**Who it is for**
- Specialist model-flying shops, which sell it assembled to club racers and freestyle pilots and repair it afterwards.
- Pilots fly it by live video through gates, hit things often, and want to be back in the air the same day.

**What it is**
- A five-inch FPV racing quadcopter, complete except for flight pack and action camera.
- 3,000 a year.

**Performance**
- 14.8 V four-cell pack; 1,600 W in bursts of a few seconds; 28,000 rpm under load.
- 9 N of thrust from each rotor.
- Carries a 170 g pack and an 80 g action camera.

**Size and mass**
- At most 500 g without pack and action camera.
- With propellers turning, at most 340 mm wide, 300 mm long and 120 mm high.

**Must fit the parts that shops stock**
- Motors with M3 holes on 16 and 19 mm circles.
- Circuit boards with M3 holes on a 30.5 mm square.
- 19 mm flight camera with M2 side screws, adjustable from level to 40° up.
- Action camera 59 x 41 x 21 mm with a 23 mm lens barrel, looking level when the craft pitches forward 20 to 30°.
- XT60 battery plug, SMA video antenna, 20 mm battery strap.

**Use and repair**
- Outdoors in dry weather, 0 to 35 °C, with sun, dust and grass.
- Survives a gate strike at 10 m/s without structural breakage.
- A damaged rotor support is exchanged without dismantling the central electronics.
- Rotors stop on loss of radio signal; pulling the battery plug isolates everything.

**Our means**
- A general product workshop: machining, sheet work, plastics moulding and printing, soft-sheet cutting and electronics assembly. Outside suppliers cover castings, extrusions, laminates, fasteners, motors and radio units.

## Design

**What the flight loads amount to**

Four rotors at 9 N give 36 N. I aim at 420 g dry, so with 250 g of pack and camera the craft flies at 670 g. Full thrust is then 36/(0.67 x 9.81) = 5.5 times its weight, and everything on board feels 36/0.67 = 54 m/s². The pack presses on its seat with 0.17 x 54 = 9.2 N. These are small forces. A gate strike is not: at 10 m/s the craft carries 0.5 x 0.67 x 10² = 34 J.

**Where the rotors go**

A five-inch propeller sweeps 127 mm. I set the motors 138 mm apart fore and aft and 179 mm across, on a 226 mm diagonal. Neighbouring discs clear each other by 11 mm, and the swept outline is 306 by 265 mm.

A square layout on the same diagonal has 160 mm sides, and its discs cut into the end pillars of the body by about 0.7 mm. A square that uses the full 300 mm of length clears them, but each arm grows by about 9 mm. An arm that bends over 70.7 mm would lose about 30% of its stiffness. The wide layout keeps the arms short.

**A body that lets an arm go**

A single plate with four arms has the fewest joints, but one broken arm then scraps the frame. I use separate arms, clamped between a 3 mm bottom plate and a 2 mm brace by two M3 screws each, 21 mm apart. The inner screws also carry the board stack. With a plain hole there, an arm change would mean removing a stack screw, so the root is forked. With the outer screw out and the inner one slack, the arm slides out lengthwise. The roots stand 0.1 mm apart across the frame's middle planes, so a knock that turns an arm soon brings it against its neighbour.

Eight 30 mm aluminium standoffs carry a 2 mm top plate. The board stack rises 22.9 mm above the bottom plate, which leaves 7.1 mm over it.

**Plate material, and what it gives up**

The arm is 4 mm thick. At the outer screw about 16.2 mm of width remains beside the hole, so full thrust gives 9 x 70.7/(16.2 x 4²/6) = 15 MPa. Even phenolic laminate would bear that with a wide margin. It would also insulate and let radio waves through, which would suit the receiver antenna tied under an arm.

The frame's plates are carbon laminate all the same, because it is much stiffer and stronger. With phenolic at about 7 GPa, an arm would have a stiffness of 4.7 N/mm at the motor; with some 38 g there it would ring near 60 Hz, low enough to trouble the flight controller. At about 50 GPa the carbon arm has 4.7 x 50/7 = 34 N/mm and rings near 150 Hz, which the rotors still excite as they pass 9,000 rpm.

In a crash, one phenolic arm would store only about 0.4 J before it reached 100 MPa. The carbon arm bears about 600 MPa, but even so it stores only 0.4 x 6² x 7/50 = 2 J, against the 34 J of the strike. I count the crash target as missed. Each further millimetre adds about 15 g to the four arms, so the 80 g in hand buys at most 5 mm. The stored energy grows only in step with thickness, to 2 x 9/4 = 4.5 J, so thicker arms alone won't do. The arm guards, whose walls are 1.3 mm, must also become deep buffers that soak up the rest. Neither change is in the model yet; before release both have to be sized, then proved by strikes on a gate at 10 m/s.

Carbon beside the antenna may cost range, so the receiver's range must be measured on this frame. Carbon also conducts: a 0.5 mm polyester sheet lies under the power board.

All plates are routed, with the dust drawn off at the cutter, since carbon dust conducts and harms the lungs. Inside corners are rounded for the cutter, and the slots for the camera plates have reliefs in their long sides, so that their ends stay flat.

**Power from plug to propeller**

The motor is a bought 2205 outrunner of 2,300 rpm per volt, with no gearing. Free speed is 2,300 x 14.8 = 34,000 rpm, which leaves room for 28,000 under load. At 4.15 mN m per ampere, 27 A gives 0.11 N m, or about 330 W at the shaft at that speed. Four motors take 4 x 27 x 14.8 = 1,600 W. The motor's lasting rating is 0.08 N m, about 19 A, so full power is for seconds only. Two ball bearings carry the rotor, and a clip under the lower one takes the 9 N pull.

A 30 A speed controller lies on each arm, in the propeller's wash. A four-in-one board in the stack would be better protected, but would gather the heat in the body, and one burnt channel would scrap all four.

The XT60 plug carries 60 A lasting and 180 A peak, so the 108 A burst is allowed but not continuous. There is no fuse: the flight controller watches the voltage and warns the pilot.

**Two cameras at the nose**

The flight camera hangs between two 2 mm plates, on M2 screws through 4.5 mm spacers. The plates are 0.08 mm taller than the standoffs, so the decks pinch them. The camera swings from 27° down to 80° up before it meets a deck, and the top plate is open above it. If its centre of mass lies 10 mm off the axis, it needs 0.007 x 54 x 0.01 = 4 mN m to stay put. Each screw at only 20 N of clamp gives about 7 mN m at a friction of 0.15.

The action camera sits in a TPU sleeve that leans back 25°. The bore's waist is 0.2 mm smaller than the camera, and the jaws stretch over the lens and close behind it. Four top screws hold the sleeve's rails.

**Soft parts in thousands**

Printing suits a first batch. At 3,000 sets, with four guards and four motor pads in each, I injection-mould the accessories in UV-stabilised TPU, and the camera spacers in ASA. Walls get about 1° of draft, deep cores 0.5°. Most moulds have two plates; the action camera mount needs three slides and the antenna holder one. The holders have 4.8 mm bores and grip the 5 mm standoffs, so they need no screws. Battery pad, foam feet and insulating sheet are die-cut.

**Leads that stay out of the blades**

The 12 AWG battery leads pass either side of the video socket and rise behind the tail cap. A tie round a bridge in the cap takes the pull of unplugging. The flight controller's leads end in keyed plugs; only the motor sockets have two pins, so 5 V can't be plugged onto a signal wire. The flight camera's lead lies in a bow under the receiver holder, which gives it slack for tilting.

**Building and repairing it**

Press nuts, bumpers and standoffs go on the bottom plate first, then arms, brace, feet, guards and motors. The speed controllers, antenna holder and power board follow, and the heavy wires are soldered from above while the deck is open. Then come the other boards, the radio units and the camera cage, which is built on the bench. The top plate closes the body. Propellers go on last, after the direction and failsafe tests.

To change an arm, unscrew the motor, peel off the speed controller and cut any antenna tie. The wires can stay soldered.

**Check against the brief**

- Voltage and 1,600 W: the bought parts' ratings allow bursts, and the power board is to be tested at 108 A; for longer runs the plug limits the current to 60 A.
- Thrust of 9 N per rotor, and 28,000 rpm under load: to be tested on a stand. The arm bears it at 15 MPa.
- Payload of 170 g and 80 g: the top plate bears the pack, since 9.2 N midway between standoffs 55 mm apart, on about 20 mm of sound width, gives 9.2 x 55/4/(20 x 2²/6) = 9.5 MPa against some 600. The strap that holds the pack is still missing from the model and must be added; the camera depends on its sleeve's grip, which is to be tested.
- Dry mass: met with the 4 mm arms, about 420 g against 500 g; to be weighed, and again with the thicker arms and deeper guards, which must share the 80 g in hand.
- Size: met, 306 x 265 mm swept and about 104 mm high.
- Stocked parts: met for motors, power and recorder boards, flight camera, plug, antenna and strap. The flight controller's grommets need 4 mm holes; a board with plain M3 holes needs soft washers instead, which have yet to be drawn.
- Flight camera tilt to 40°: met, with 45° as the intended upper setting.
- Action camera: the 25° lean meets the angle; the sleeve's grip is to be tested.
- Gate strike at 10 m/s: missed. A carbon arm stores only about 2 J of the 34 J before it breaks; the arms must grow thicker and their guards into deep buffers, sized first and then struck.
- Arm exchange: met, the stack stays on its screws. Whether a craft flies again the same day has to be timed in a shop.
- Weather and dust: to be tested. Motors and boards are open to grit.
- Stop on signal loss: to be tested on every craft. Isolation by the plug: met.
- 3,000 a year: the processes suit that number; the workshop's capacity is to be checked.

Other weak spots are the arms' ringing near 150 Hz, which the flight controller's filter must be tuned to reject, the carbon beside the receiver antenna, and two top screws behind the action camera, which need a ball-end driver held 7° off upright.

design.py (build123d, millimetres) builds the pieces and their assembly, and ends with product, the parts list, where each made piece names the folder of its shop programs. Its other words: bodies: what moves as one, the first standing still; joins: how the copies of a body hold; joints: a tree, each at 0 in the pose drawn; holds_by: the pair that keeps a setting, or hand, or load; stops: copies that meet at the end of a range; cables: drawn only; order: each copy with the way it comes from, and how far; show: about six seconds of the product at work; in_place: wound, tied or threaded where it sits; yearly: how many are made in a year; spec: the ratings, loads, sizes and flows of such a product; drives: what moves each axis; tools: tool points with their payload; balances: it walks, flies, swims or balances. Part 1 of 2:

FILE: design.py
"""+x is forward, +y is left; the foam feet stand on z = 0."""
from math import atan2, copysign, cos, degrees, radians, sin, tan

from build123d import *


# Layers of the frame
FOOT_T, BRACE_T, ARM_T, BASE_T, TOP_T, PAD_T = 10, 2, 4, 3, 2, 2
STANDOFF_D, STANDOFF_L, STANDOFF_EDGE = 5, 30, 0.3
STANDOFF_TAP, TAP_DRILL = 9, 2.5
Z_BRACE = FOOT_T
Z_ARM = Z_BRACE + BRACE_T
Z_BASE = Z_ARM + ARM_T
Z_DECK = Z_BASE + BASE_T
Z_TOP = Z_DECK + STANDOFF_L
Z_ROOF = Z_TOP + TOP_T

# Plan of the frame
STACK, SMALL_STACK = 30.5, 20  # standard board patterns, M3 and M2
HALF = STACK / 2
END_X, MID_X = 71, 27.5  # standoffs
DECK_X, DECK_Y = 74.75, 19
ARM_ANGLE = 54
ARM_SCREWS, ARM_REACH = 21, 91.7  # from the inner screw to the outer screw, and to the motor
WING_R, BRACE_R = 7, 7.5
ROOT_GAP = 0.05  # each root's distance from the frame's middle planes
SPOT_FACE = 0.6  # sinks the inner arm screws, which then reach 3 into the stack posts
M3_HOLE, M2_HOLE, NUT_HOLE, HEAD_ROOM = 3.2, 2.2, 4.2, 6.4
SLOT_W, CUT_R, RELIEF_R = 2.2, 0.9, 0.8
FIT, CORED_HOLE = 0.25, 3.4  # mouldings on carbon edges and round M3 screws
DRAFT, CORE_DRAFT, SHUT_OFF = 1, 0.5, 4  # degrees: on walls, on deep cores, and where steel shuts on steel
NUT_FLANGE, FOOT_HOLE = 1, 7.1

# Motor seat: the standard 16 x 19 cross of M3 holes
MOTOR_HOLES = (8, 9.5)
MOTOR_SCREW_AT = [(MOTOR_HOLES[k % 2] * cos(radians(45 + 90 * k)), MOTOR_HOLES[k % 2] * sin(radians(45 + 90 * k))) for k in range(4)]
SEAT_HOLE, MOTOR_SCREW_L = 7, 10
GUARD_WALL, GUARD_FLOOR, GUARD_BACK, GUARD_EDGE = 1.3, 1.6, 16, 0.4
MOTOR_PAD_T, MOTOR_PAD_HOLE, MOTOR_PAD_LOBE = 1.4, 9, 3.3
Z_MOTOR = Z_BASE + MOTOR_PAD_T

# 2205 outrunner, heights from its mounting face
BELL_R, BELL_TOP, STUD_L = 13.95, 18.5, 13
MOTOR_BASE_T, COLUMN_D, SHAFT_D = 3.2, 10, 3
STATOR_D, STATOR_T, STATOR_Z, TEETH, TOOTH_W = 22, 5, 6.3, 12, 1.6
MAGNETS, MAGNET_T, AIR_GAP = 14, 1.6, 0.2
BEARING_D, BEARING_W, BEARING_Z = 8, 3, (1.6, 10)
RING_Z, RING_H, RING_BORE = 4, 8.3, STATOR_D / 2 + AIR_GAP + MAGNET_T
CLIP_Z, CLIP_T, CLIP_GROOVE = 0.7, 0.6, 2.3

# 5 x 4 inch propeller. Rows: radius, chord, pitch angle, thickness, sweep toward the leading edge
HUB_D, HUB_T, NUT_H = 13, 6.5, 6.4
BLADE = [(4.5, 7.5, 30, 2.2, 0), (12, 11, 29, 1.7, 0.3), (22, 15, 26, 1.3, 0.8), (34, 15, 22, 1.1, 1),
         (46, 12.5, 18, 0.9, 0.5), (55, 9, 16, 0.8, -0.8), (60.5, 5.5, 15, 0.6, -2.4), (63.3, 1.8, 14, 0.4, -4)]
BLADE_ANGLES = (28, 2, 19, 41)

# Flight camera, 19 mm standard, in a 28 mm bay
CAM_W, CAM_BAY, CAM_PLATE_T = 19, 28, 2
CAM_X, CAM_Z, CAM_TILT, CAM_TILT_MAX = 54.5, 33, 25, 45
CAM_SWING = [-52, 55]  # from its setting until it meets the frame; it is flown between level and CAM_TILT_MAX
TAB_X, TAB_L, TAB_H = (38.5, 59.5), 4, 1.8
TAB_SLOT = (TAB_L + 0.05, CAM_PLATE_T + 0.1)
PINCH = 0.08  # the camera plates are this much taller than the standoffs, so that the decks clamp them
TAB_Y = (CAM_BAY + CAM_PLATE_T) / 2
SPACER_L, WASHER_T = (CAM_BAY - CAM_W) / 2, 0.5

# Sleeve for a 59 x 41 x 21 action camera with edges of R2 and a lens barrel of 23. The camera slides in from the left; the jaws stretch over its lens and close behind it.
ACTION_D, ACTION_H, LENS_AT = 21, 41, (14.8, 28.6)
SLEEVE_W, SLEEVE_WALL, SLEEVE_EDGE = 58.8, 1.9, 0.5
SLEEVE_GRIP = 0.2  # the bore's waist is this much smaller than the camera
SLEEVE_D, SLEEVE_H = (size - SLEEVE_GRIP + 2 * SLEEVE_WALL for size in (ACTION_D, ACTION_H))
LENS_R, LENS_BEVEL, LOWER_JAW, UPPER_JAW = 15.2, 32, 20.6, 36.8
SLEEVE_X, SLEEVE_Z, SLEEVE_TILT, RAIL_T, RAIL_W, RAIL_EDGE, RAMP_X = 43, 3.3, 25, 4, 8, 0.8, 58.6
GUSSET_H = 11
WINDOW_BEVEL, FLARE = SLEEVE_TILT + DRAFT, 1.3  # the windows flare this deep, so that level and upright slides strip only a thin lip
OPENING_X, OPENING_Y = 50, 9.5  # the top plate's camera opening

# Bumpers, cap and holders
BUMPER_FLOOR, BUMPER_SEAT, BUMPER_X, BUMPER_Y, BUMPER_EDGE = 3.6, 1.8, 65, 20.8, 0.7
CAP_X, CAP_TAIL, CAP_SEAT, SCALLOP = -64.3, -77.6, 2.4, (-73.7, 10.4)  # the middle arc's tangents meet at CAP_TAIL
CROWN_X, CROWN = -74, [(0, 2.8, 7.1), (10, 2.7, 6.7), (15, 2.4, 5.6), (19.5, 1.6, 3)]  # rows of the cap's dome: y, height at its front edge, height at CROWN_X
PAD_END, PAD_RECESS = -69.5, 23.4
HOLDER_D, HOLDER_BORE, LEAD_IN = 7.6, STANDOFF_D - 0.2, 0.4  # the sleeves stretch over the standoffs, and each grips with about 100 N
TAIL_H, TAIL_WALL = 21, (-72, -74.4)
SMA_D, SMA_FLATS, SMA_TILT, SMA_AT = 6.35, 8, 25, (-74.8, 0, 23.4)  # SMA: 1/4-36 thread; the middle of the face that its nut bears on
SMA_WALL, SMA_HEAD_R = 2.5, 6
SHELF_W, SHELF_T, SHELF_WALL, SHELF_SLOPE, SHELF_TIP, SHELF_KNEE = 22, 8, 2, 49, (-95.6, 1.8), 8.2  # the slanted block under the socket
LEAD_D, LEAD_Y, LEAD_X, LEAD_TIE_Z = 4.2, 8.4, -78.6, 1.45  # the 12 AWG battery leads pass either side of the video socket and rise behind the tail cap
LEAD_BEND, BRIDGE_X = 3 * LEAD_D, -73  # their tie runs round a bridge under the cap
CAN_D, CAN_L, CAN_AT, CAN_HOLDER_H, CAN_RING_H, CAN_FLOOR = 10, 16, (-35.5, -11.2), 16, 7, 1
TAPE_T, STRETCH = 1, 0.2  # the capacitor's ring and the receiver's pocket are that much smaller than what they grip
RX_SIZE, RX_WALL, RX_HOLDER_Z, RX_HOLDER_H, RX_FLOOR = (4, 18, 11), 1.4, 25.6, 14, 1.4
RX_X = MID_X + (RX_WALL + RX_SIZE[0] - STRETCH) / 2

# Board stack
BOARD, FC_BOARD, BOARD_T, BOARD_R = 36, 37, 1.6, 2.75
PDB_TAB_X, PDB_TAB_Y = -27, 10
POST_L, RECORDER_T, INSULATOR_T = 8, 1.4, 0.5
GROMMET_D, GROMMET_NECK, GROMMET_FOOT, GROMMET_L = 7, 4, 2.4, 8  # its taller end keeps the recorder 1.2 above the USB socket
CARD = (11, 15, 1)  # microSD
Z_PDB = Z_DECK + NUT_FLANGE
Z_POST = Z_PDB + BOARD_T
Z_GROMMET = Z_POST + POST_L
Z_FC = Z_GROMMET + GROMMET_FOOT
Z_RECORDER = Z_GROMMET + GROMMET_L

# Solder pads of the heavy leads, and JST SH sockets of all others
BATTERY_PAD_X, BATTERY_PAD_Y = -17.8, 5
ESC_PAD_X, ESC_PAD_Y = (8.6, 2.9), 14.7
PIN_PITCH, SOCKET_H, SOCKET_DEPTH = 1, 2.9, 4
THIN_LEAD_D = 0.8  # 28 AWG, the thickest lead that a JST SH contact takes
MOTOR_SOCKET_X = 8.3  # under the flight controller's side edges
RECEIVER_Y, FEED_Y, VIDEO_IN_Y = -7.9, 0.5, 8.4  # under its front edge
BUZZER_Y, VIDEO_OUT_Y = -4, 7  # under its rear edge

# Units on the arms and in the rear bay
ESC_AT, ESC_L, ESC_W, ESC_H, SHRINK_T = 46, 27, 12.5, 4.6, 0.4
SHRINK_END = 3  # the sleeve runs on past each end of the board
Z_ESC = Z_BASE + TAPE_T + SHRINK_T
UNIT_X, UNIT_L, UNIT_W, UNIT_H = -55, 22, 13.5, 6
UNIT_Y = DECK_Y - UNIT_W / 2
TIE_W, TIE_T, TIE_HEAD, TIE_AT = 2.5, 0.9, (4, 4.4, 3.2), 41
T_STEM_D, T_STEM_BACK, T_LENGTH, T_SKEW = 4, 4, 152, 10
PLUG_SLEEVE_L, PLUG_LEAN = 12, 45

CORNERS = [(1, 1), (1, -1), (-1, -1), (-1, 1)]  # front left, front right, rear right, rear left
STACK_AT = [(sx * HALF, sy * HALF) for sx, sy in CORNERS]
ARM_AT = [Location((sx * HALF, sy * HALF, 0), degrees(atan2(sy * sin(radians(ARM_ANGLE)), sx * cos(radians(ARM_ANGLE))))) for sx, sy in CORNERS]
STANDOFF_AT = [(x, side * HALF) for x in (END_X, MID_X, -MID_X, -END_X) for side in (1, -1)]
ON_FLOOR = (Align.CENTER, Align.CENTER, Align.MIN)


def on_arm(k, along, across=0, z=0):
    """A point of the frame, measured from the inner screw of arm k."""
    return tuple((ARM_AT[k] * Pos(along, across, z)).position)


def from_root(x, y):
    """A point of the frame's plan in the front left arm's own axes."""
    return tuple((ARM_AT[0].inverse() * Pos(x, y)).position)[:2]


ARM_SCREW_AT = [on_arm(k, ARM_SCREWS)[:2] for k in range(4)]


class Outline(BaseSketchObject):
    """A polygon of corners (x, y) or (x, y, radius), grown outward by `grow`."""

    def __init__(self, corners, grow=0, mode=Mode.ADD):
        points = [Vector(c[0], c[1]) for c in corners]
        sense = copysign(1, sum(a.cross(b).Z for a, b in zip(points, points[1:] + points[:1])))
        turns = []
        for before, point, after, corner in zip(points[-1:] + points, points, points[1:] + points[:1], corners):
            way_in, way_out = (point - before).normalized(), (after - point).normalized()
            turn = atan2(way_in.cross(way_out).Z, way_in.dot(way_out))
            left = (way_in + way_out).normalized().rotate(Axis.Z, 90)
            point -= left * (sense * grow / cos(turn / 2))
            radius = max(corner[2] + grow * sense * copysign(1, turn), 0.4) if len(corner) > 2 else 0
            reach = radius * abs(tan(turn / 2))
            turns.append((point - way_in * reach, point + left * copysign(radius / cos(turn / 2) - radius, turn), point + way_out * reach))
        with BuildLine(mode=Mode.PRIVATE) as line:
            for (start, middle, end), (following, _, _) in zip(turns, turns[1:] + turns[:1]):
                if (end - start).length > 1e-6:
                    ThreePointArc(start, middle, end)
                if (following - end).length > 1e-6:
                    Line(end, following)
        face = Face(line.wire())
        super().__init__(face if face.normal_at().Z > 0 else -face, mode=mode)


def flipped(corners):
    """The mirror image across the x axis, in the order that continues the outline."""
    return [(x, -y, *r) for x, y, *r in reversed(corners) if y]


def both_sides(corners):
    return corners + flipped(corners)


def rearward(corners):
    return [(-x, *rest) for x, *rest in reversed(corners) if x]


def round_end(centre, radius, first, last):
    """Two corners that make one arc about centre, between two directions in degrees."""
    step = radians(last - first) / 4
    return [(centre[0] + radius / cos(step) * cos(radians(first) + k * step), centre[1] + radius / cos(step) * sin(radians(first) + k * step), radius) for k in (1, 3)]


def wing_edge(radius, direction, x=None, y=None):
    """Where the tangent to a wing's round end, facing that direction, reaches x or y."""
    c, s = cos(radians(direction)), sin(radians(direction))
    reach = ARM_SCREW_AT[0][0] * c + ARM_SCREW_AT[0][1] * s + radius
    return ((reach - y * s) / c, y) if x is None else (x, (reach - x * c) / s)


# Outlines, given for the left half
ARM_TIP = [(10.2, 0, 1.1), (20.4, 10.2, 5), (15.6, 16, 14), (9.6, 20.6, 4.5), (0, 10.7, 2.5), (-7, 17, 5.5), (-18.9, 7.5, 18)]
TIP_ALONE = both_sides(ARM_TIP + [(-40, 7.5)])
NOSE = [(DECK_X - 2.2, 4, 1.2), (DECK_X, 5.2, 1.2), (DECK_X, DECK_Y, 3.75)]
WING = [(*wing_edge(WING_R, -12, y=DECK_Y), 5.3), *round_end(ARM_SCREW_AT[0], WING_R, -12, 134), (*wing_edge(WING_R, 134, x=0), 24)]
TOP_TAIL = [(-DECK_X, DECK_Y, 3.75), (-DECK_X, 12.5, 2), (-DECK_X + 0.8, 10.5, 2), (-DECK_X, 8.5, 2), (-DECK_X, 4.5, 2), (-END_X, 3, 1.5)]

# Triangular windows that the top plate and the battery pad share
MIDDLE_WINDOWS = [(-50.8, 5.2, -42.6), (-34.3, 6.4, -24.2), (-16.2, 5.2, -8), (3.2, 5.2, -4.6), (14, 5.2, 22)]  # base x, half base, tip x
SIDE_WINDOWS = [[(-47.4, 6.6), (-36.6, 8.2), (-38.2, 1)], [(-29.8, 8.1), (-18.7, 8.1), (-20.3, 1.8)],
                [(-13.4, 8), (0.6, 8), (-6.4, 2.2)], [(5.6, 8.2), (16.6, 7.8), (7.4, 1.6)]]
VENT_Y, VENT_X, VENT_W = 5, (-66, -53.3), 2.4


def windows(middle, side):
    """Rounded triangles on the centre line and to both sides of it."""
    triangles = [[(x, half), (x, -half), (tip, 0)] for x, half, tip in middle] + side + [flipped(t) for t in side]
    with BuildSketch() as sketch:
        for triangle in triangles:
            Outline([(x, y, CUT_R) for x, y in triangle])
    return sketch.sketch


def slot_pairs(rows, width=SLOT_W):
    """Lengthwise slots (from x, to x, y) on both sides of the centre line."""
    with BuildSketch() as sketch:
        for start, end, y in rows:
            with Locations(*[((start + end) / 2, side) for side in sorted({y, -y})]):
                SlotOverall(end - start, width)
    return sketch.sketch


def tab_slots():
    """Snug slots for the camera plates' tabs. The cutter's reliefs lie in the long sides, so that the ends stay flat."""
    length, width = TAB_SLOT
    with BuildSketch() as sketch:
        with Locations(*[(x, side * TAB_Y) for x in TAB_X for side in (1, -1)]):
            Rectangle(length, width)
            with GridLocations(length - 2 * RELIEF_R, width, 2, 2):
                Circle(RELIEF_R)
    return sketch.sketch


def motor_seat(hole=SEAT_HOLE, slot=M3_HOLE):
    """The centre hole and four radial slots."""
    with BuildSketch() as sketch:
        Circle(hole / 2)
        with PolarLocations(sum(MOTOR_HOLES) / 2, 4, 45):
            SlotCenterToCenter(MOTOR_HOLES[1] - MOTOR_HOLES[0], slot)
    return sketch.sketch


# ---------------------------------------------------------------- carbon plates

def make_arm():
    """Origin at the inner screw. The front right and rear left arms lie on their other face.
    With the outer screw out and the inner one slack, the arm slides out lengthwise; the board stack stays on its screws."""
    side = [(ARM_REACH + x, y, r) for x, y, r in ARM_TIP] + [(37, 7.5, 60), (ARM_SCREWS - 1, 10, 25)]
    # The roots face each other along the frame's middle planes, and meet when a knock turns an arm
    root = [(5, 7.6, 12), *[(*from_root(x, y), 1) for x, y in ((ROOT_GAP, 20), (ROOT_GAP, 9), (9, ROOT_GAP), (14.5, ROOT_GAP))]]
    with BuildPart() as arm:
        with BuildSketch() as plan:
            Outline(side + root + flipped(side))
            for (x, y), width in (((0, 0), M3_HOLE), (from_root(MID_X, HALF), HEAD_ROOM)):  # a fork round the inner screw, and a way past a standoff screw's head
                with Locations((x - STACK / 2, y)):
                    SlotCenterToCenter(STACK, width, mode=Mode.SUBTRACT)
            fillet(plan.vertices().filter_by_position(Axis.Y, -M3_HOLE, M3_HOLE, (False, False)).filter_by_position(Axis.X, -STACK, -M3_HOLE), CUT_R)
            with Locations((ARM_SCREWS, 0)):
                Circle(M3_HOLE / 2, mode=Mode.SUBTRACT)
            with Locations((ARM_REACH, 0)):
                add(motor_seat(), mode=Mode.SUBTRACT)
        extrude(amount=ARM_T)
    return arm.part


def make_bottom_plate():
    tail = [(-DECK_X, DECK_Y, 3.75), (-DECK_X, 3.2, 1.5), (-62.5, 3.2, 3)]
    with BuildPart() as plate:
        with BuildSketch():
            Outline(both_sides(NOSE + WING + rearward(WING) + tail))
            with Locations(*STANDOFF_AT):
                Circle(M3_HOLE / 2, mode=Mode.SUBTRACT)
            with Locations(*STACK_AT, *ARM_SCREW_AT):
                Circle(NUT_HOLE / 2, mode=Mode.SUBTRACT)
            with GridLocations(SMALL_STACK, SMALL_STACK, 2, 2):
                Circle(M2_HOLE / 2, mode=Mode.SUBTRACT)
            with GridLocations(SMALL_STACK, 45, 2, 2):
                Circle(M2_HOLE / 2, mode=Mode.SUBTRACT)
            with Locations((-47.5, 0)), GridLocations(SMALL_STACK, SMALL_STACK, 2, 2):
                Circle(M3_HOLE / 2, mode=Mode.SUBTRACT)
            with Locations(*[place * Pos(ARM_SCREWS / 2, 0) for place in ARM_AT]):
                SlotOverall(10, SLOT_W, mode=Mode.SUBTRACT)
            add(slot_pairs([(-63, -41.5, HALF), (-59.5, -47, UNIT_Y - UNIT_W / 2 - SLOT_W / 2), (54, 67, 0), (54, 67, 6.3)]), mode=Mode.SUBTRACT)
            add(tab_slots(), mode=Mode.SUBTRACT)
            add(windows([(-27.6, 6, -17.5), (-43, 4.5, -35), (-10, 4.5, -2.5)],
                        [[(-37, 4), (-30.2, 0.8), (-29.8, 9)], [(-22.4, 8.4), (-13.8, 8.6), (-14.2, 2)], [(-7.4, 8.6), (7.4, 8.6), (0, 3)]]), mode=Mode.SUBTRACT)
            # The front half repeats most of the rear half's windows
            add(windows([(27.6, 6, 17.5), (47, 6, 36), (10, 4.5, 2.5)], [[(22.4, 8.4), (13.8, 8.6), (14.2, 2)]]), mode=Mode.SUBTRACT)
        extrude(amount=BASE_T)
    return plate.part


def make_brace():
    """The X that closes the arm clamp from below, drawn underside up"""
    first, last = ARM_ANGLE - 90, ARM_ANGLE + 90
    wing = [(*wing_edge(BRACE_R, first, y=0), 8), *round_end(ARM_SCREW_AT[0], BRACE_R, first, last), (*wing_edge(BRACE_R, last, x=0), 22)]
    with BuildPart() as brace:
        with BuildSketch():
            Outline(both_sides(wing + rearward(wing)))
            Circle(7, mode=Mode.SUBTRACT)
            with Locations(*STACK_AT, *ARM_SCREW_AT):
                Circle(M3_HOLE / 2, mode=Mode.SUBTRACT)
        extrude(amount=BRACE_T)
        with Locations(*[(x, y, BRACE_T) for x, y in STACK_AT]):
            Hole(HEAD_ROOM / 2, SPOT_FACE)
    return brace.part


def make_top_plate():
    fork = [(OPENING_X, OPENING_Y, 3), (68, OPENING_Y, 4), (DECK_X, 12, 3), (DECK_X, DECK_Y, 3.75)]
    with BuildPart() as plate:
        with BuildSketch():
            Outline(both_sides(fork + TOP_TAIL))
            with Locations(*STANDOFF_AT):
                Circle(M3_HOLE / 2, mode=Mode.SUBTRACT)
            add(slot_pairs([(-62, -32, HALF), (-23, 18, HALF)]), mode=Mode.SUBTRACT)  # for 20 mm battery straps
            add(tab_slots(), mode=Mode.SUBTRACT)
            add(slot_pairs([(VENT_X[0], -57, VENT_Y)], VENT_W), mode=Mode.SUBTRACT)
            add(windows(MIDDLE_WINDOWS + [(37.5, 4.6, 31)], SIDE_WINDOWS + [[(23.4, 8), (34, 7), (25.6, 1)]]), mode=Mode.SUBTRACT)
            with Locations((-71.2, 7.6), (-71.2, -7.6)):
                SlotOverall(4, 1.8, rotation=90, mode=Mode.SUBTRACT)
        extrude(amount=TOP_T)
    return plate.part


def make_camera_plate():
    """Drawn flat: x as in the frame, y up from the bottom plate."""
    high, rear, front, middle, pivot = STANDOFF_L + PINCH, 31.5, 67.5, sum(TAB_X) / 2, CAM_Z - Z_DECK + PINCH / 2
    with BuildPart() as plate:
        with BuildSketch():
            Outline([(rear, 0, 0.5), (middle - 7, 0, 2), (middle, 5.5, 7), (middle + 7, 0, 2), (front, 0, 0.5), (front, 3.5, 1), (front - 6.5, pivot, 17),
                     (front, high - 4.5, 1), (front, high, 0.5), (middle + 6.5, high, 1), (middle + 5.5, high - 8, 5), (middle - 5.5, high - 8, 5),
                     (middle - 6.5, high, 1), (rear, high, 0.5), (rear, high - 3.5, 1), (rear + 4.6, pivot, 25), (rear, 3.5, 1)])
            with Locations(*[(x, y) for x in TAB_X for y in (0, high)]):
                RectangleRounded(TAB_L, 2 * TAB_H, 0.5)
                with GridLocations(TAB_L + 2 * RELIEF_R, 0, 2, 1):  # reliefs at the tabs' roots
                    Circle(RELIEF_R, mode=Mode.SUBTRACT)
            with Locations((CAM_X, pivot), (CAM_X - 8, pivot)):
                Circle(M2_HOLE / 2, mode=Mode.SUBTRACT)
            with Locations((CAM_X - 5.5, pivot - 5), (CAM_X + 2.5, pivot - 5)):
                SlotOverall(6, SLOT_W, rotation=25, mode=Mode.SUBTRACT)
            with BuildLine(mode=Mode.PRIVATE) as arc:
                CenterArc((CAM_X - 8, pivot), 7.5, 130, 100)
            SlotArc(arc.line.edge(), SLOT_W, mode=Mode.SUBTRACT)
        extrude(amount=CAM_PLATE_T)
    return plate.part


def make_standoff():
    with BuildPart() as standoff:
        Cylinder(STANDOFF_D / 2, STANDOFF_L, align=ON_FLOOR)
        chamfer(standoff.edges().filter_by(GeomType.CIRCLE), STANDOFF_EDGE)
        Hole(TAP_DRILL / 2)
        with Locations((0, 0, 0), (0, 0, STANDOFF_L - STANDOFF_TAP)):
            Cylinder(3 / 2, STANDOFF_TAP, align=ON_FLOOR, mode=Mode.SUBTRACT)  # M3
    return standoff.part


# ---------------------------------------------------------------- mouldings and pads

def drafted(corners, small, large, grow=0, angle=DRAFT):
    """A prism between two heights. At the height `small` it has the outline of `corners`; toward `large` it widens by `angle`."""
    with BuildPart() as prism:
        for z in small, large:
            with BuildSketch(Plane.XY.offset(z)):
                Outline(corners, grow + abs(z - small) * tan(radians(angle)))
        loft(ruled=True)
    return prism.part


def open_end(x):
    """The plane in which a shoe ends. It leans, because core and cavity meet there"""
    return Plane((x, 0, 0), z_dir=(cos(radians(SHUT_OFF)), 0, sin(radians(SHUT_OFF))))


def make_arm_guard():
    """Origin under the motor's axis."""
    high = GUARD_FLOOR + ARM_T
    with BuildPart() as guard:
        add(drafted(TIP_ALONE, 0, high, FIT + GUARD_WALL - 0.1))
        chamfer(guard.edges().filter_by(Plane.XY), GUARD_EDGE)
        add(drafted(TIP_ALONE, GUARD_FLOOR, high, FIT - 0.1), mode=Mode.SUBTRACT)
        split(bisect_by=open_end(-GUARD_BACK))
        Hole(SEAT_HOLE / 2)
        with Locations(*MOTOR_SCREW_AT):  # round holes, so that each screw's flange bears all round
            Hole(CORED_HOLE / 2)
    return guard.part


def make_motor_pad():
    lobes = []
    for angle in range(45, 405, 90):
        centre = (MOTOR_HOLES[1] * cos(radians(angle)), MOTOR_HOLES[1] * sin(radians(angle)))
        waist = (MOTOR_HOLES[1] * sin(radians(4)) + MOTOR_PAD_LOBE) / cos(radians(41))
        lobes += [*round_end(centre, MOTOR_PAD_LOBE, angle - 86, angle + 86), (waist * cos(radians(angle + 45)), waist * sin(radians(angle + 45)), 6)]
    with BuildPart() as pad:
        with BuildSketch():
            Outline(lobes)
            add(motor_seat(MOTOR_PAD_HOLE, CORED_HOLE), mode=Mode.SUBTRACT)
        extrude(amount=MOTOR_PAD_T)
    return pad.part


BUMPER_PLAN = both_sides([(79.8, 0, 70), (76.8, BUMPER_Y, 5.5), (BUMPER_X - 5, BUMPER_Y)])
FRONT_SHOE, REAR_SHOE = (NOSE, BUMPER_FLOOR + BASE_T + 0.4), (NOSE[-1:], BUMPER_FLOOR + BASE_T + 1.4)  # the plate's end, and the rim's height


def bumper(plate_end, high):
    """A shoe for one end of the bottom plate."""
    with BuildPart() as shoe:
        add(drafted(BUMPER_PLAN, 0, high, -0.1))
        chamfer(shoe.edges().group_by(Axis.Z)[-1], BUMPER_EDGE)
        chamfer(shoe.edges().group_by(Axis.Z)[0], 0.5)
        add(drafted(both_sides(plate_end + [(BUMPER_X - 5, DECK_Y)]), BUMPER_FLOOR, high, FIT - 0.1), mode=Mode.SUBTRACT)
        split(bisect_by=open_end(BUMPER_X))
        with BuildSketch(), Locations((BUMPER_X, 0)):
            RectangleRounded(5, 18, 2)
        extrude(amount=high, mode=Mode.SUBTRACT)
        with Locations(Plane.XY.rotated((180, 0, 0))), Locations((END_X, HALF), (END_X, -HALF)):
            CounterBoreHole(CORED_HOLE / 2, HEAD_ROOM / 2, BUMPER_FLOOR - BUMPER_SEAT)
    return shoe.part


def make_front_bumper():
    return bumper(*FRONT_SHOE)


def make_rear_bumper():
    return bumper(*REAR_SHOE)


LEAD_LOOP = both_sides([(BRIDGE_X, LEAD_Y - 1, 2), (LEAD_X + LEAD_D / 2 + 0.8, LEAD_Y + LEAD_D / 2, 1), (LEAD_X - LEAD_D / 2, LEAD_Y + LEAD_D / 2, LEAD_D / 2)])  # inside of the leads' tie
CHANNEL_H = 2 * LEAD_TIE_Z


def cap_hollows():
    """What the tail cap's underside leaves free: a recess for the battery pad's end, and a channel for the leads' tie"""
    with BuildPart() as hollows:
        add(drafted(LEAD_LOOP, CHANNEL_H, 0, TIE_T + 0.3, SHUT_OFF))
        add(drafted(LEAD_LOOP, 0, CHANNEL_H, -0.25, SHUT_OFF), mode=Mode.SUBTRACT)
        add(drafted(both_sides([(CAP_X + 2, PAD_RECESS / 2), (PAD_END - 0.3, PAD_RECESS / 2 - 0.3, 1.5)]), PAD_T, 0, 0, SHUT_OFF))
    return hollows.part


def make_tail_cap():
    """Origin on the top plate's upper face."""
    x, y = SCALLOP
    plan = both_sides([(CAP_X, DECK_Y - 0.1, 0.6), (-DECK_X, DECK_Y - 0.1, 3.7), (-DECK_X, y + 1.5, 1.2), (x, y, 0.8), (CAP_TAIL, 0, 24)])
    with BuildPart() as cap:
        for y, front, top in [(-y, *rest) for y, *rest in CROWN[:0:-1]] + CROWN:
            with BuildSketch(Plane.XZ.offset(y)):
                with BuildLine():
                    Spline((CAP_X + 0.2, front - 0.4), (CAP_X - 1, (2 * front + top) / 3), (CAP_X - 4, (front + 4 * top) / 5), (CROWN_X, top), (CAP_TAIL, top - 0.2))
                    Polyline((CAP_TAIL, top - 0.2), (CAP_TAIL, -1), (CAP_X + 0.2, -1), (CAP_X + 0.2, front - 0.4))
                make_face()
        loft()
        add(drafted(plan, CROWN[0][2] + 1, 0, -0.1), mode=Mode.INTERSECT)
        add(drafted(both_sides([(BRIDGE_X, LEAD_Y + 1), (LEAD_X + LEAD_D / 2 + 0.1, LEAD_Y + 1, 0.8)]), CHANNEL_H - 0.4, 0))  # the bridge keeps the leads off the carbon edge
        add(cap_hollows(), mode=Mode.SUBTRACT)
        with Locations((-END_X, HALF, CROWN[0][2]), (-END_X, -HALF, CROWN[0][2])):
            CounterBoreHole(CORED_HOLE / 2, 2.95, CROWN[0][2] - CAP_SEAT)
    return cap.part


SLEEVE_AT = Location((SLEEVE_X, 0, SLEEVE_Z), (0, -SLEEVE_TILT, 0))
SLEEVE_SECTION = [(0, 0, 2.4), (SLEEVE_D, 0, 2.6), (SLEEVE_D, SLEEVE_H, 4.2), (0, SLEEVE_H, 2.4)]
SLEEVE_END = Plane(Plane(SLEEVE_AT).origin, Plane(SLEEVE_AT).x_dir, (0, -1, 0))


def sleeve_sole(x):
    """Height of the sleeve's underside."""
    return SLEEVE_Z + (x - SLEEVE_X) * tan(radians(SLEEVE_TILT))


def sleeve_core(side):
    """One half of the sleeve's bore, from its waist to the right (1) or left (-1) end."""
    return SLEEVE_END * drafted(SLEEVE_SECTION, 0, side * SLEEVE_W / 2, -SLEEVE_WALL, CORE_DRAFT)


def gusset_pockets():
    """Rails and gussets are cored out from below, between the screws' seats"""
    rear, front, wide, low = MID_X + RAIL_W / 2, END_X - RAIL_W / 2, RAIL_W / 2 - SLEEVE_WALL, RAIL_T - SLEEVE_WALL
    keel, ramp = SLEEVE_X + 2, RAMP_X - SLEEVE_WALL
    with BuildPart() as pockets:
        with Locations((0, HALF), (0, -HALF)):
            add(drafted(both_sides([(front, wide, 1), (rear, wide, 1)]), GUSSET_H, 0, -0.2))
        with BuildSketch(Plane.XZ):
            Outline([(MID_X, 0), (END_X, 0), (END_X, low), (ramp + 0.2, low, 4), (ramp, sleeve_sole(ramp), 0.5), (keel, sleeve_sole(keel) - 0.2, 3), (keel - 7, low, 3), (MID_X, low)])
        extrude(amount=STACK, both=True, mode=Mode.INTERSECT)
    return pockets.part


def flared(radius, angle=WINDOW_BEVEL, flare=FLARE):
    """A round window that narrows inward from the face z = 0, and ends in a straight lip."""
    lip, deep = radius - flare * tan(radians(angle)), 2 * SLEEVE_WALL
    return turned([(0, 0), (radius, 0), (lip, -flare), (lip, -deep), (0, -deep)])


def make_action_camera_mount():
    """Origin on the top plate's upper face. The sleeve is drawn from its lower rear edge."""
    sleeve = Plane(SLEEVE_AT)
    face = Plane(sleeve.from_local_coords((SLEEVE_D, 0, 0)), (0, 1, 0), sleeve.x_dir)
    roof = sleeve.offset(SLEEVE_H)
    deep, mouth = SLEEVE_WALL + 0.4, SLEEVE_W / 2 + 2
    narrower = -deep * tan(radians(WINDOW_BEVEL))
    with BuildPart() as mount:
        with BuildSketch(Plane.XZ.offset(-HALF), Plane.XZ.offset(HALF)):  # two rails with gussets, each under two standoff screws
            Outline([(MID_X - RAIL_W, 0), (END_X + RAIL_W, 0), (END_X + RAIL_W, RAIL_T), (RAMP_X, RAIL_T, 4), (RAMP_X, sleeve_sole(RAMP_X) + 1), (SLEEVE_X + 1, sleeve_sole(SLEEVE_X + 1) + 1),
                     (SLEEVE_X - 2.5, GUSSET_H), (SLEEVE_X - 4, RAIL_T, 3), (MID_X - RAIL_W, RAIL_T)])
        extrude(amount=RAIL_W, both=True)
        with BuildSketch(), Locations(((MID_X + END_X) / 2, HALF), ((MID_X + END_X) / 2, -HALF)):
            SlotCenterToCenter(END_X - MID_X, RAIL_W)
        extrude(amount=SLEEVE_H, mode=Mode.INTERSECT)
        fillet(mount.edges().filter_by(lambda e: e.center().X > RAMP_X - 0.1 and e.center().Z > RAIL_T - 0.1).filter_by(Axis.Y, reverse=True), RAIL_EDGE)
        with BuildPart() as shell:
            with BuildSketch(SLEEVE_END):
                Outline(SLEEVE_SECTION)
            extrude(amount=SLEEVE_W / 2, both=True)
            chamfer(shell.edges().filter_by(Plane.XZ), SLEEVE_EDGE)
        add([sleeve_core(1), sleeve_core(-1), gusset_pockets()], mode=Mode.SUBTRACT)
        with Locations(face):
            with Locations((-16.1, 27.8)):  # display
                display = [(sx * 7.2, sy * 8.8, 1.4) for sx, sy in CORNERS]
                add([drafted(display, -FLARE, 0, 0, WINDOW_BEVEL), drafted(display, -FLARE, -deep, 0, 0)], mode=Mode.SUBTRACT)
            with Locations((-15.6, 10.8)):  # mode button
                add(flared(6.9), mode=Mode.SUBTRACT)
            with Locations((-5.8, 14.6), (-5.8, 7.5)):  # status lamps
                add(flared(2.9), mode=Mode.SUBTRACT)
            with Locations(LENS_AT):
                add(flared(LENS_R, LENS_BEVEL, 1.5 * SLEEVE_WALL), mode=Mode.SUBTRACT)
            jaws = [(22, LOWER_JAW), (28.2, LOWER_JAW, 1.2), (mouth, LOWER_JAW - 5), (mouth, UPPER_JAW + 4), (27.8, UPPER_JAW - 0.6, 1), (22, UPPER_JAW + 3)]
            add(drafted(jaws, -deep, 0, narrower, WINDOW_BEVEL), mode=Mode.SUBTRACT)
        with Locations(roof):
            with Locations((11.8, -17.2)):  # shutter button
                add(flared(6.8), mode=Mode.SUBTRACT)
            with Locations((17.8, -24)):  # microphone
                add(flared(1.6), mode=Mode.SUBTRACT)
        with Locations(*[(x, y, RAIL_T) for x, y in STANDOFF_AT if x > 0]):
            Hole(CORED_HOLE / 2, RAIL_T)
    return mount.part


SMA_PLANE = Plane(SMA_AT, (0, -1, 0), (-cos(radians(SMA_TILT)), 0, sin(radians(SMA_TILT))))


def holder_bore(height):
    """What a sleeve's bore takes away, with a lead-in at its lower end. It grips, and has no draft."""
    r = HOLDER_BORE / 2
    return turned([(0, 0), (r + LEAD_IN, 0), (r, LEAD_IN), (r, height), (0, height)])


def on_shelf(depth, z=None):
    """A corner of the slanted block's side, `depth` under its upper face: at its lower end, or at the height z."""
    c, s = cos(radians(SHELF_SLOPE)), sin(radians(SHELF_SLOPE))
    end = (SHELF_TIP[0] + depth * s, SHELF_TIP[1] - depth * c)
    return end if z is None else (end[0] + (z - end[1]) * c / s, z)


NUT_WAY = SMA_AT[2] - SMA_HEAD_R * cos(radians(SMA_TILT))  # floor of the channel in which the socket's nut turns


def shelf_hollow():
    """The block is cored out from below; its cheeks take an 18 mm GPS module if the pilot adds one"""
    low, high = on_shelf(SHELF_T)[1] - 1, NUT_WAY - SHELF_WALL
    with BuildPart() as hollow:
        with BuildSketch(Plane.XZ):
            Outline([(TAIL_WALL[1], low), (TAIL_WALL[1], high, 1), (*on_shelf(SHELF_WALL, high), 2), on_shelf(SHELF_WALL, low)])
        extrude(amount=SHELF_W, both=True)
        add(drafted(both_sides([(0, SHELF_W / 2 - SHELF_WALL), (2 * SHELF_TIP[0], SHELF_W / 2 - SHELF_WALL)]), high, low, -0.2, CORE_DRAFT), mode=Mode.INTERSECT)
    return hollow.part


def make_antenna_holder():
    """Two sleeves on the rear standoffs, a wall that carries the video socket, and a slanted block behind it. Origin on the deck."""
    front, back = TAIL_WALL
    reach = back - SHELF_TIP[0] + 1
    with BuildPart() as holder:
        with BuildSketch(Plane.XZ):
            Outline([(back + 1, TAIL_H), (*on_shelf(0, TAIL_H), 2), (*on_shelf(0), 0.5), (*on_shelf(SHELF_T), 0.5), (*on_shelf(SHELF_T, SHELF_KNEE), 1), (back + 1, SHELF_KNEE)])
        extrude(amount=SHELF_W, both=True)
        with BuildSketch():
            Outline(both_sides([(back + 1, SHELF_W / 2 + 0.2), (back - reach, SHELF_W / 2 + 0.2 - reach * tan(radians(DRAFT)))]))
        extrude(amount=TAIL_H, both=True, mode=Mode.INTERSECT)
        with BuildSketch():
            with Locations((-END_X, HALF), (-END_X, -HALF)):
                Circle(HOLDER_D / 2)
            Outline(both_sides([(front, HALF - 5.2, 3), (-END_X + 2, HALF - 3), (back, HALF)]))
        extrude(amount=TAIL_H)
        with BuildSketch(Plane.YZ.offset(-END_X + 2)), GridLocations(2 * LEAD_Y, 0, 2, 1), Locations((0, TAIL_H + 1)):  # ways for the battery leads
            Circle(LEAD_D / 2 + FIT)
        extrude(amount=-reach, mode=Mode.SUBTRACT)
        with BuildSketch(SMA_PLANE):  # the socket's head
            Outline([(SMA_HEAD_R, -SMA_HEAD_R), *round_end((0, 0), SMA_HEAD_R, 0, 180), (-SMA_HEAD_R, -SMA_HEAD_R)])
        extrude(amount=-SMA_WALL - 2)
        with BuildSketch(SMA_PLANE):  # the nut's channel
            RectangleRounded(2 * SMA_HEAD_R - 0.6, 2 * SMA_HEAD_R, 3)
        extrude(amount=reach, dir=(-1, 0, 0), mode=Mode.SUBTRACT)
        with BuildSketch(SMA_PLANE.offset(-SMA_WALL)):  # two cheeks keep the socket from turning
            Outline([(0, -SMA_FLATS * 0.6, 0.5), *[(side * SMA_FLATS / 2, v) for side, v in ((1, -SMA_FLATS * 0.3), (1, SMA_FLATS), (-1, SMA_FLATS), (-1, -SMA_FLATS * 0.3))]], 0.1)
        extrude(amount=-SMA_FLATS, mode=Mode.SUBTRACT)
        with Locations(SMA_PLANE):
            Hole(SMA_D / 2 + 0.1, SMA_WALL)
        add(shelf_hollow(), mode=Mode.SUBTRACT)
        with Locations((-END_X, HALF), (-END_X, -HALF)):
            add(holder_bore(TAIL_H), mode=Mode.SUBTRACT)
    return holder.part


def holder_sleeve(height):
    """Outside of a sleeve that draws downward."""
    r, taper = HOLDER_D / 2, height / 2 * tan(radians(CORE_DRAFT))
    return turned([(0, 0), (r - taper, 0), (r + taper, height), (0, height)])


def make_capacitor_holder():
    """A sleeve on the right rear middle standoff, with a ring for the capacitor. Origin on the deck."""
    post = (-MID_X, -HALF)
    with BuildPart() as holder:
        with Locations(post):
            add(holder_sleeve(CAN_HOLDER_H))
        with BuildSketch(Plane.XY.offset(CAN_HOLDER_H)) as ring:
            with Locations(post):
                Circle(HOLDER_D / 2 - 0.1)
            with Locations(CAN_AT):
                Circle(CAN_D / 2 + 1.3)
            fillet([v for v in ring.vertices() if abs((Vector(v.X, v.Y) - Vector(post)).length - HOLDER_D / 2 + 0.1) < 0.01 and v.X < -MID_X + 3], 6)
        extrude(amount=-CAN_RING_H, taper=DRAFT)
        with Locations(post):
            add(holder_bore(CAN_HOLDER_H), mode=Mode.SUBTRACT)
        r, ledge = (CAN_D - STRETCH) / 2, CAN_FLOOR - CAN_RING_H
        with Locations((*CAN_AT, CAN_HOLDER_H)):  # the can is pushed down onto a ledge
            add(turned([(0, 0), (r + LEAD_IN, 0), (r, -LEAD_IN), (r, ledge), (r - 1, ledge), (r - 1, -CAN_RING_H), (0, -CAN_RING_H)]), mode=Mode.SUBTRACT)
    return holder.part


def make_receiver_holder():
    """Two sleeves on the front middle standoffs."""
    deep, wide = RX_SIZE[0] - STRETCH, RX_SIZE[1] + 0.4
    pocket = [(RX_X + sx * deep / 2, sy * wide / 2, 0.5) for sx, sy in CORNERS]
    with BuildPart() as holder:
        with Locations((MID_X, HALF), (MID_X, -HALF)):
            add(holder_sleeve(RX_HOLDER_H))
        add(drafted(both_sides([(MID_X + RX_WALL / 2, HALF), (MID_X - RX_WALL / 2, HALF)]), 0, RX_HOLDER_H, 0, CORE_DRAFT))
        add(drafted(pocket, 0, RX_HOLDER_H, RX_WALL - 0.2, CORE_DRAFT))
        with BuildSketch(Plane.XY.offset(RX_FLOOR)):
            Outline(pocket)
        extrude(amount=RX_HOLDER_H, mode=Mode.SUBTRACT)
        add(drafted(pocket, RX_HOLDER_H - LEAD_IN, RX_HOLDER_H, 0, 45), mode=Mode.SUBTRACT)
        with Locations((MID_X, HALF), (MID_X, -HALF)):
            add(holder_bore(RX_HOLDER_H), mode=Mode.SUBTRACT)
    return holder.part


def tube(outside, bore, length):
    with BuildPart() as piece:
        with BuildSketch():
            Circle(outside / 2)
            Circle(bore / 2, mode=Mode.SUBTRACT)
        extrude(amount=length)
    return piece.part


def make_camera_spacer():
    """It is drafted both ways from its middle, so that the gate lies off both seating faces"""
    bore, r, taper = M2_HOLE / 2 + 0.1, 3.5, SPACER_L / 2 * tan(radians(DRAFT))
    return turned([(bore, 0), (r - taper, 0), (r, SPACER_L / 2), (r - taper, SPACER_L), (bore + 2 * taper, SPACER_L)])


def make_battery_pad():
    with BuildPart() as pad:
        with BuildSketch():
            Outline(both_sides([(25, 7.5, 4), (18, 14.2, 12), (-32, 14.2, 200), (PAD_END, 11, 2)]))
            with Locations((-MID_X, HALF), (-MID_X, -HALF)):
                Circle(HEAD_ROOM / 2, mode=Mode.SUBTRACT)
            add(windows(MIDDLE_WINDOWS, SIDE_WINDOWS), mode=Mode.SUBTRACT)
            add(slot_pairs([(*VENT_X, VENT_Y)], VENT_W), mode=Mode.SUBTRACT)
        extrude(amount=PAD_T)
    return pad.part


def make_landing_pad():
    """Origin under an arm's inner screw."""
    with BuildPart() as pad:
        with BuildSketch():
            Outline(both_sides([(ARM_SCREWS + BRACE_R, BRACE_R, 4.5), (0.5, BRACE_R, 3)]))
            with Locations((0, 0), (ARM_SCREWS, 0)):  # room for the arm screws' heads
                Circle(FOOT_HOLE / 2, mode=Mode.SUBTRACT)
        extrude(amount=FOOT_T)
    return pad.part


# ---------------------------------------------------------------- circuit boards

PDB_OUTLINE = both_sides([(BOARD / 2, BOARD / 2, BOARD_R), (-BOARD / 2, BOARD / 2, BOARD_R), (-BOARD / 2, PDB_TAB_Y, 1), (PDB_TAB_X, PDB_TAB_Y, 1)])

def square(size):
    return [(sx * size / 2, sy * size / 2, BOARD_R) for sx, sy in CORNERS]


def board(outline, hole, thickness=BOARD_T):
    with BuildPart() as card:
        with BuildSketch():
            Outline(outline)
            with Locations(*STACK_AT):
                Circle(hole / 2, mode=Mode.SUBTRACT)
        extrude(amount=thickness)
    return card.part


def make_power_board():
    """All joints lie on its upper face; the underside is flat and masked."""
    return board(PDB_OUTLINE, M3_HOLE)


def make_insulating_sheet():
    """Keeps the power board's masked underside off the conductive deck"""
    edge, clear = BOARD / 2, HALF - 3.5  # its corners are cut away round the press nuts
    with BuildPart() as sheet:
        with BuildSketch():
            Outline(both_sides([(x, y, 1) for x, y in ((edge, clear), (clear, clear), (clear, edge), (-clear, edge), (-clear, PDB_TAB_Y), (PDB_TAB_X, PDB_TAB_Y))]))
        extrude(amount=INSULATOR_T)
    return sheet.part


def make_flight_controller():
    return board(square(FC_BOARD), GROMMET_NECK)


# ---------------------------------------------------------------- the bought motor, part by part

def turned(profile):
    """A solid of revolution from corners (radius, z)."""
    with BuildPart() as piece:
        with BuildSketch(Plane.XZ):
            Outline(profile)
        revolve(axis=Axis.Z)
    return piece.part


def make_motor_base():
    low, high = BEARING_Z
    seat, column = BEARING_D / 2, COLUMN_D / 2
    with BuildPart() as base:
        add(turned([(seat, 0), (BELL_R - 1.5, 0), (BELL_R, 1.5), (BELL_R, MOTOR_BASE_T), (column + 0.6, MOTOR_BASE_T), (column + 0.6, STATOR_Z), (column, STATOR_Z),
                    (column, high + BEARING_W), (seat, high + BEARING_W), (seat, high), (seat - 0.6, high), (seat - 0.6, low + BEARING_W), (seat, low + BEARING_W)]))
        with BuildSketch(), PolarLocations(9.2, 4):  # cooling windows
            Outline(both_sides([(2.4, 4.4, 1.2), (-2.6, 1.4, 1)]))
        extrude(amount=MOTOR_BASE_T, mode=Mode.SUBTRACT)
        with Locations((-BELL_R, 0, MOTOR_BASE_T)):  # way out for the three leads
            Box(7, 5.6, 4, mode=Mode.SUBTRACT)
        with Locations(*MOTOR_SCREW_AT):
            Cylinder(3 / 2, MOTOR_BASE_T, align=ON_FLOOR, mode=Mode.SUBTRACT)
    return base.part


def make_stator_core():
    with BuildPart() as core:
        with BuildSketch():
            Circle(STATOR_D / 2)
            Circle(STATOR_D / 2 - 0.7, mode=Mode.SUBTRACT)
            with PolarLocations(STATOR_D / 2, TEETH, 180 / TEETH):
                Rectangle(3, 1.3, mode=Mode.SUBTRACT)
            with PolarLocations(8, TEETH):
                Rectangle(5, TOOTH_W)
            Circle(COLUMN_D / 2 + 1.1)
            Circle(COLUMN_D / 2, mode=Mode.SUBTRACT)
        extrude(amount=STATOR_T)
    return core.part


def make_stator_winding():
    """Twelve coils and the ring of their cross-overs."""
    with BuildPart() as winding:
        with BuildSketch(*[Rot(0, 0, 360 * k / TEETH) * Plane.YZ.offset(6.5).location for k in range(TEETH)]):
            with Locations((0, STATOR_T / 2)):
                RectangleRounded(3.3, STATOR_T + 3, 1.4)
                Rectangle(TOOTH_W, STATOR_T, mode=Mode.SUBTRACT)
        extrude(amount=3.5)
        with Locations((0, 0, -1.2)):
            add(tube(14.4, 12.2, 0.8))
    return winding.part


def make_bearing_outer():
    """Outer ring, balls and shields as one solid"""
    return turned([(2.2, 0.2), (3.3, 0.2), (3.3, 0), (BEARING_D / 2, 0), (BEARING_D / 2, BEARING_W), (3.3, BEARING_W), (3.3, BEARING_W - 0.2), (2.2, BEARING_W - 0.2)])


def make_bearing_inner():
    return tube(4.3, SHAFT_D, BEARING_W)


def make_motor_bell():
    rim, hub = RING_Z + RING_H, BEARING_Z[1] + BEARING_W
    with BuildPart() as bell:
        add(turned([(SHAFT_D / 2, hub), (2.1, hub), (2.1, hub + 0.4), (3.6, hub + 0.6), (4.4, 16), (11, 15.8), (RING_BORE, rim + 0.4), (RING_BORE, rim), (BELL_R, rim),
                    (BELL_R, rim + 0.7), (11.9, 16.8), (6.5, 17.4), (6, BELL_TOP), (2.5, BELL_TOP), (2.5, BELL_TOP + STUD_L - 0.5), (2, BELL_TOP + STUD_L),
                    (0, BELL_TOP + STUD_L), (0, BELL_TOP), (SHAFT_D / 2, BELL_TOP)]))
        with BuildSketch(*[Rot(0, 0, angle) * Plane.YZ.offset(10).location for angle in range(0, 360, 60)]), Locations((0, 14.7)):  # vents in the bevel
            SlotOverall(9, 2.8)
        extrude(amount=5, mode=Mode.SUBTRACT)
    return bell.part


def make_flux_ring():
    return tube(2 * BELL_R, 2 * RING_BORE, RING_H)


def make_magnet():
    with BuildPart() as magnet:
        with BuildSketch(Plane.XZ), Locations((RING_BORE, STATOR_T / 2)):
            Rectangle(MAGNET_T, STATOR_T + 1, align=(Align.MAX, Align.CENTER))
        revolve(axis=Axis.Z, revolution_arc=0.85 * 360 / MAGNETS)
    return magnet.part


def make_motor_shaft():
    r, groove = SHAFT_D / 2, CLIP_GROOVE / 2
    return turned([(0, 0.1), (r, 0.1), (r, CLIP_Z), (groove, CLIP_Z), (groove, CLIP_Z + CLIP_T), (r, CLIP_Z + CLIP_T), (r, BELL_TOP), (0, BELL_TOP)])


def make_shaft_washer():
    return tube(4.3, SHAFT_D + 0.05, BEARING_Z[0] - CLIP_Z - CLIP_T)


def make_shaft_clip():
    with BuildPart() as clip:
        add(tube(6, CLIP_GROOVE, CLIP_T))
        with BuildSketch():
            Outline(both_sides([(0, 0.97), (1, 0.97), (3.2, 2)]))
        extrude(amount=CLIP_T, mode=Mode.SUBTRACT)
    return clip.part


def propeller(hand):
    """Three blades; hand 1 turns anticlockwise seen from above, -1 clockwise."""
    with BuildPart(mode=Mode.PRIVATE) as blade:
        for radius, chord, pitch, thick, sweep in BLADE:
            ahead = Vector(0, hand * cos(radians(pitch)), sin(radians(pitch)))
            with BuildSketch(Plane((radius, hand * sweep, HUB_T / 2 + radius / 60), ahead, (hand, 0, 0))):
                with BuildLine():
                    Spline((chord / 2, 0), (0.36 * chord, 0.62 * thick), (0.1 * chord, 0.85 * thick), (-chord / 2, 0))
                    Spline((-chord / 2, 0), (0, -0.12 * thick), (0.38 * chord, -0.25 * thick), (chord / 2, 0))
                make_face()
        loft()
    with BuildPart() as prop:
        Cylinder(HUB_D / 2, HUB_T, align=ON_FLOOR)
        fillet(prop.edges().group_by(Axis.Z)[-1], 0.6)
        with PolarLocations(0, 3):
            add(blade.part)
        Hole(5.05 / 2)
    return prop.part


def make_propeller_cw():
    return propeller(-1)


def make_propeller_ccw():
    return propeller(1)


# ---------------------------------------------------------------- other bought units

def blocks(rows, onto=None):
    """Boxes (x, y, z of the underside, length, width, height): the parts on a bought board."""
    with BuildPart() as unit:
        if onto:
            add(onto)
        for x, y, z, *size in rows:
            with Locations((x, y, z)):
                Box(*size, align=ON_FLOOR)
    return unit.part


def make_speed_controller():
    transistors = [(x, y, 0, 5.2, 5.2, 1.6) for x in (-6.2, 0, 6.2) for y in (-3.2, 3.2)]
    chips = [(5, 2.6, 2.8, 4, 4, 1), (5, -2.6, 2.8, 4, 4, 1), *[(x, y, 2.8, 3.2, 1.8, ESC_H - 2.8) for x in (-6, -1.5) for y in (-4.2, -1.4, 1.4, 4.2)]]
    return blocks([(0, 0, 1.6, ESC_L, ESC_W, 1.2), *transistors, *chips])


def wrap(inside, thickness, width):
    """A band round a section given in y and z, `width` long in x."""
    with BuildPart() as band:
        with BuildSketch(Plane.YZ):
            Outline(inside, thickness)
            Outline(inside, mode=Mode.SUBTRACT)
        extrude(amount=width / 2, both=True)
    return band.part


def make_controller_sleeve():
    """Heat-shrink tube. It covers the solder joints, and closes round the leads beyond both ends of the board."""
    middle, mouth = ([(y * half, z, 0.4) for y, z in ((1, low), (1, ESC_H), (-1, ESC_H), (-1, low))] for half, low in ((ESC_W / 2, 0), (ESC_W / 2 - 1.2, 2.2)))
    with BuildPart() as sleeve:
        for grow, mode in ((SHRINK_T, Mode.ADD), (0, Mode.SUBTRACT)):
            for x, section in ((-ESC_L / 2 - SHRINK_END, mouth), (-ESC_L / 2, middle), (ESC_L / 2, middle), (ESC_L / 2 + SHRINK_END, mouth)):
                with BuildSketch(Plane.YZ.offset(x)):
                    Outline(section, grow)
            loft(ruled=True, mode=mode)
    return sleeve.part


def make_foam_tape():
    return blocks([(0, 0, 0, ESC_L - 7, ESC_W - 0.5, TAPE_T)])


def make_recorder_board():
    t = RECORDER_T
    card_socket = [(0, 9, t, 14, 10, 0.6), (0, 9, t + 0.58 + CARD[2], 14, 6, 0.32), *[(side * (CARD[0] + 1.5) / 2, 9, t, 1.5, 10, 0.9 + CARD[2]) for side in (1, -1)]]
    return blocks([*card_socket, (1, -3, t, 11, 11, 1.2), (-9, -9, t, 5, 7, 1), (15.5, 0, t, 4.4, 6, 2.9), (15.5, VIDEO_IN_Y, t, 4.4, 6, 2.9)], board(square(BOARD), M3_HOLE, t))


def make_memory_card():
    return blocks([(0, 11.5, RECORDER_T + 0.6, *CARD)])


def make_flight_camera():
    """Origin on the tilt axis; it looks along +x."""
    with BuildPart() as camera:
        with Locations((-1.5, 0, 0)):
            Box(13, CAM_W, CAM_W)
        fillet(camera.edges().filter_by(Axis.X), 2)
        with Locations(Rot(0, 90, 0)):
            add(turned([(0, 5), (7.5, 5), (7.5, 7), (6, 7), (6, 11), (7, 11), (7, 16.4), (6.4, 17), (5, 17), (4.6, 16.2), (0, 17.2)]))
        with Locations((-9, 0, 0)):  # lead socket
            Box(2, 9, 3)
        with Locations(*[Plane((0, side * CAM_W / 2, 0), z_dir=(0, side, 0)) for side in (1, -1)]):
            Hole(2 / 2, 4)  # M2, in brass inserts that are drawn as part of the case
    return camera.part


def sleeved_unit():
    with BuildPart() as unit:
        Box(UNIT_L, UNIT_W, UNIT_H, align=ON_FLOOR)
        fillet(unit.edges().filter_by(Axis.X), 1)
    return unit.part


def make_video_transmitter():
    return blocks([(7.5, -2, UNIT_H, 3, 3, 1.6), (-7, 0, UNIT_H, 4, 8, 1.2)], sleeved_unit())


def make_buzzer():
    with BuildPart() as buzzer:
        add(sleeved_unit())
        with Locations((-6, 0, UNIT_H)):
            Cylinder(4.5, 5.5, align=ON_FLOOR)
        with Locations((-6, 0, UNIT_H + 5.5)):
            Hole(1, 2)
    return buzzer.part


def make_receiver():
    return blocks([(0, 0, 0, *RX_SIZE)])


def make_capacitor():
    r = CAN_D / 2
    with BuildPart() as can:
        add(turned([(0, 0), (r, 0, 0.6), (r, CAN_L, 0.8), (r - 1.2, CAN_L), (r - 1.2, CAN_L - 0.2), (0, CAN_L - 0.2)]))
        with GridLocations(0, 5, 1, 2):
            Cylinder(0.4, 1.5, align=(Align.CENTER, Align.CENTER, Align.MAX))
    return can.part


def make_unit_tie():
    """Through a slot of the bottom plate and round its edge. Origin on the deck."""
    side = [(UNIT_W / 2, -BASE_T), (UNIT_W / 2, UNIT_H, 1)]
    return blocks([(0, 0, UNIT_H + 0.1, *TIE_HEAD)], wrap(side + rearward(side), TIE_T, TIE_W))


def make_antenna_tie():
    """Round the front left arm, its speed controller and the antenna's stem. Origin on the arm's underside."""
    top, r = ARM_T + TAPE_T + ESC_H + 2 * SHRINK_T, T_STEM_D / 2
    side = [(0.55, -2 * r, r), (7.55, 0), (7.55, ARM_T), (ESC_W / 2 + SHRINK_T, top)]
    return blocks([(0, 0, top + 0.1, *TIE_HEAD)], wrap(side + rearward(side), TIE_T, TIE_W))


def make_lead_tie():
    """Round the tail cap's bridge and both battery leads."""
    with BuildPart() as tie:
        with BuildSketch():
            Outline(LEAD_LOOP, TIE_T)
            Outline(LEAD_LOOP, mode=Mode.SUBTRACT)
        extrude(amount=TIE_W / 2, both=True)
        with Locations(Plane.YZ.offset(LEAD_X - LEAD_D / 2 - 0.1).reverse().shift_origin((LEAD_X - LEAD_D / 2 - 0.1, 1 - LEAD_Y, 0))):  # its head lies beside the antenna
            Box(*TIE_HEAD, align=ON_FLOOR)
    return tie.part


def make_receiver_antenna():
    """A T dipole. Origin at the tie, on the stem's axis."""
    with BuildPart() as antenna:
        with Locations((1, 0, 0)):
            Cylinder(T_STEM_D / 2, 2 * (T_STEM_BACK + 1), rotation=(0, 90, 0))
        with Locations(Location((5, 0, 0), T_SKEW)):
            Cylinder(T_STEM_D / 2 - 0.1, 26, rotation=(90, 0, 0))
            Cylinder(0.8, T_LENGTH, rotation=(90, 0, 0))
    return antenna.part


def hexagon(flats, height, bore=0):
    with BuildPart() as piece:
        with BuildSketch():
            RegularPolygon(flats / 2, 6, major_radius=False, rotation=30)
            if bore:
                Circle(bore / 2, mode=Mode.SUBTRACT)
        extrude(amount=height)
    return piece.part


def make_antenna_socket():
    """Origin on the face of its flange."""
    with BuildPart() as socket:
        add(turned([(0, -8), (1.6, -8), (1.6, -2), (SMA_D / 2, -2), (SMA_D / 2, 11), (2.3, 11), (2.3, 9), (0, 9)]))
        with Locations((0, 0, -2)):
            add(hexagon(SMA_FLATS, 2))
    return socket.part


def make_socket_washer():
    """Its teeth are left off"""
    return tube(9.6, SMA_D + 0.15, 0.5)


def make_socket_nut():
    return hexagon(SMA_FLATS, 2, SMA_D)


def make_video_antenna():
    """Origin at the mouth of its plug"""
    with BuildPart() as antenna:
        add(turned([(0, 5), (3, 5), (3, 9), (5.5, 10.5, 1.5), (5.5, 21, 3), (0, 21)]))
        add(hexagon(SMA_FLATS, 7))
        Cylinder(SMA_D / 2, 5, align=ON_FLOOR, mode=Mode.SUBTRACT)
    return antenna.part


XT60_PITCH, XT60_CUP = 7.2, 4.6


def make_battery_plug():
    """XT60, male. The leads enter from -z: plus at the square end (+x), minus at the chamfered end (-x)."""
    body = both_sides([(7.8, 4.1, 0.5), (-5.3, 4.1), (-7.8, 1.6)])
    with BuildPart() as plug:
        with BuildSketch():
            Outline(body)
        extrude(amount=16)
        with BuildSketch(Plane.XY.offset(16)):
            Outline(body, -0.9)
        extrude(amount=-8, mode=Mode.SUBTRACT)
        with Locations((1, 4.1, 3.8), (1, -4.1, 3.8)):  # finger grips
            Box(10.6, 1.4, 5.2, mode=Mode.SUBTRACT)
        with GridLocations(XT60_PITCH, 0, 2, 1):
            add(turned([(0, -4), (XT60_CUP / 2, -4), (XT60_CUP / 2, 1), (1.75, 1), (1.75, 15, 1), (0, 15)]))
    return plug.part


def make_plug_sleeve():
    """Heat-shrink tube over a solder cup and its lead."""
    cup, lead = XT60_CUP / 2, LEAD_D / 2
    inside = [(cup, 0), (cup, -4.2), (lead, -6), (lead, -PLUG_SLEEVE_L)]
    return turned(inside + [(r + SHRINK_T, z) for r, z in reversed(inside)])
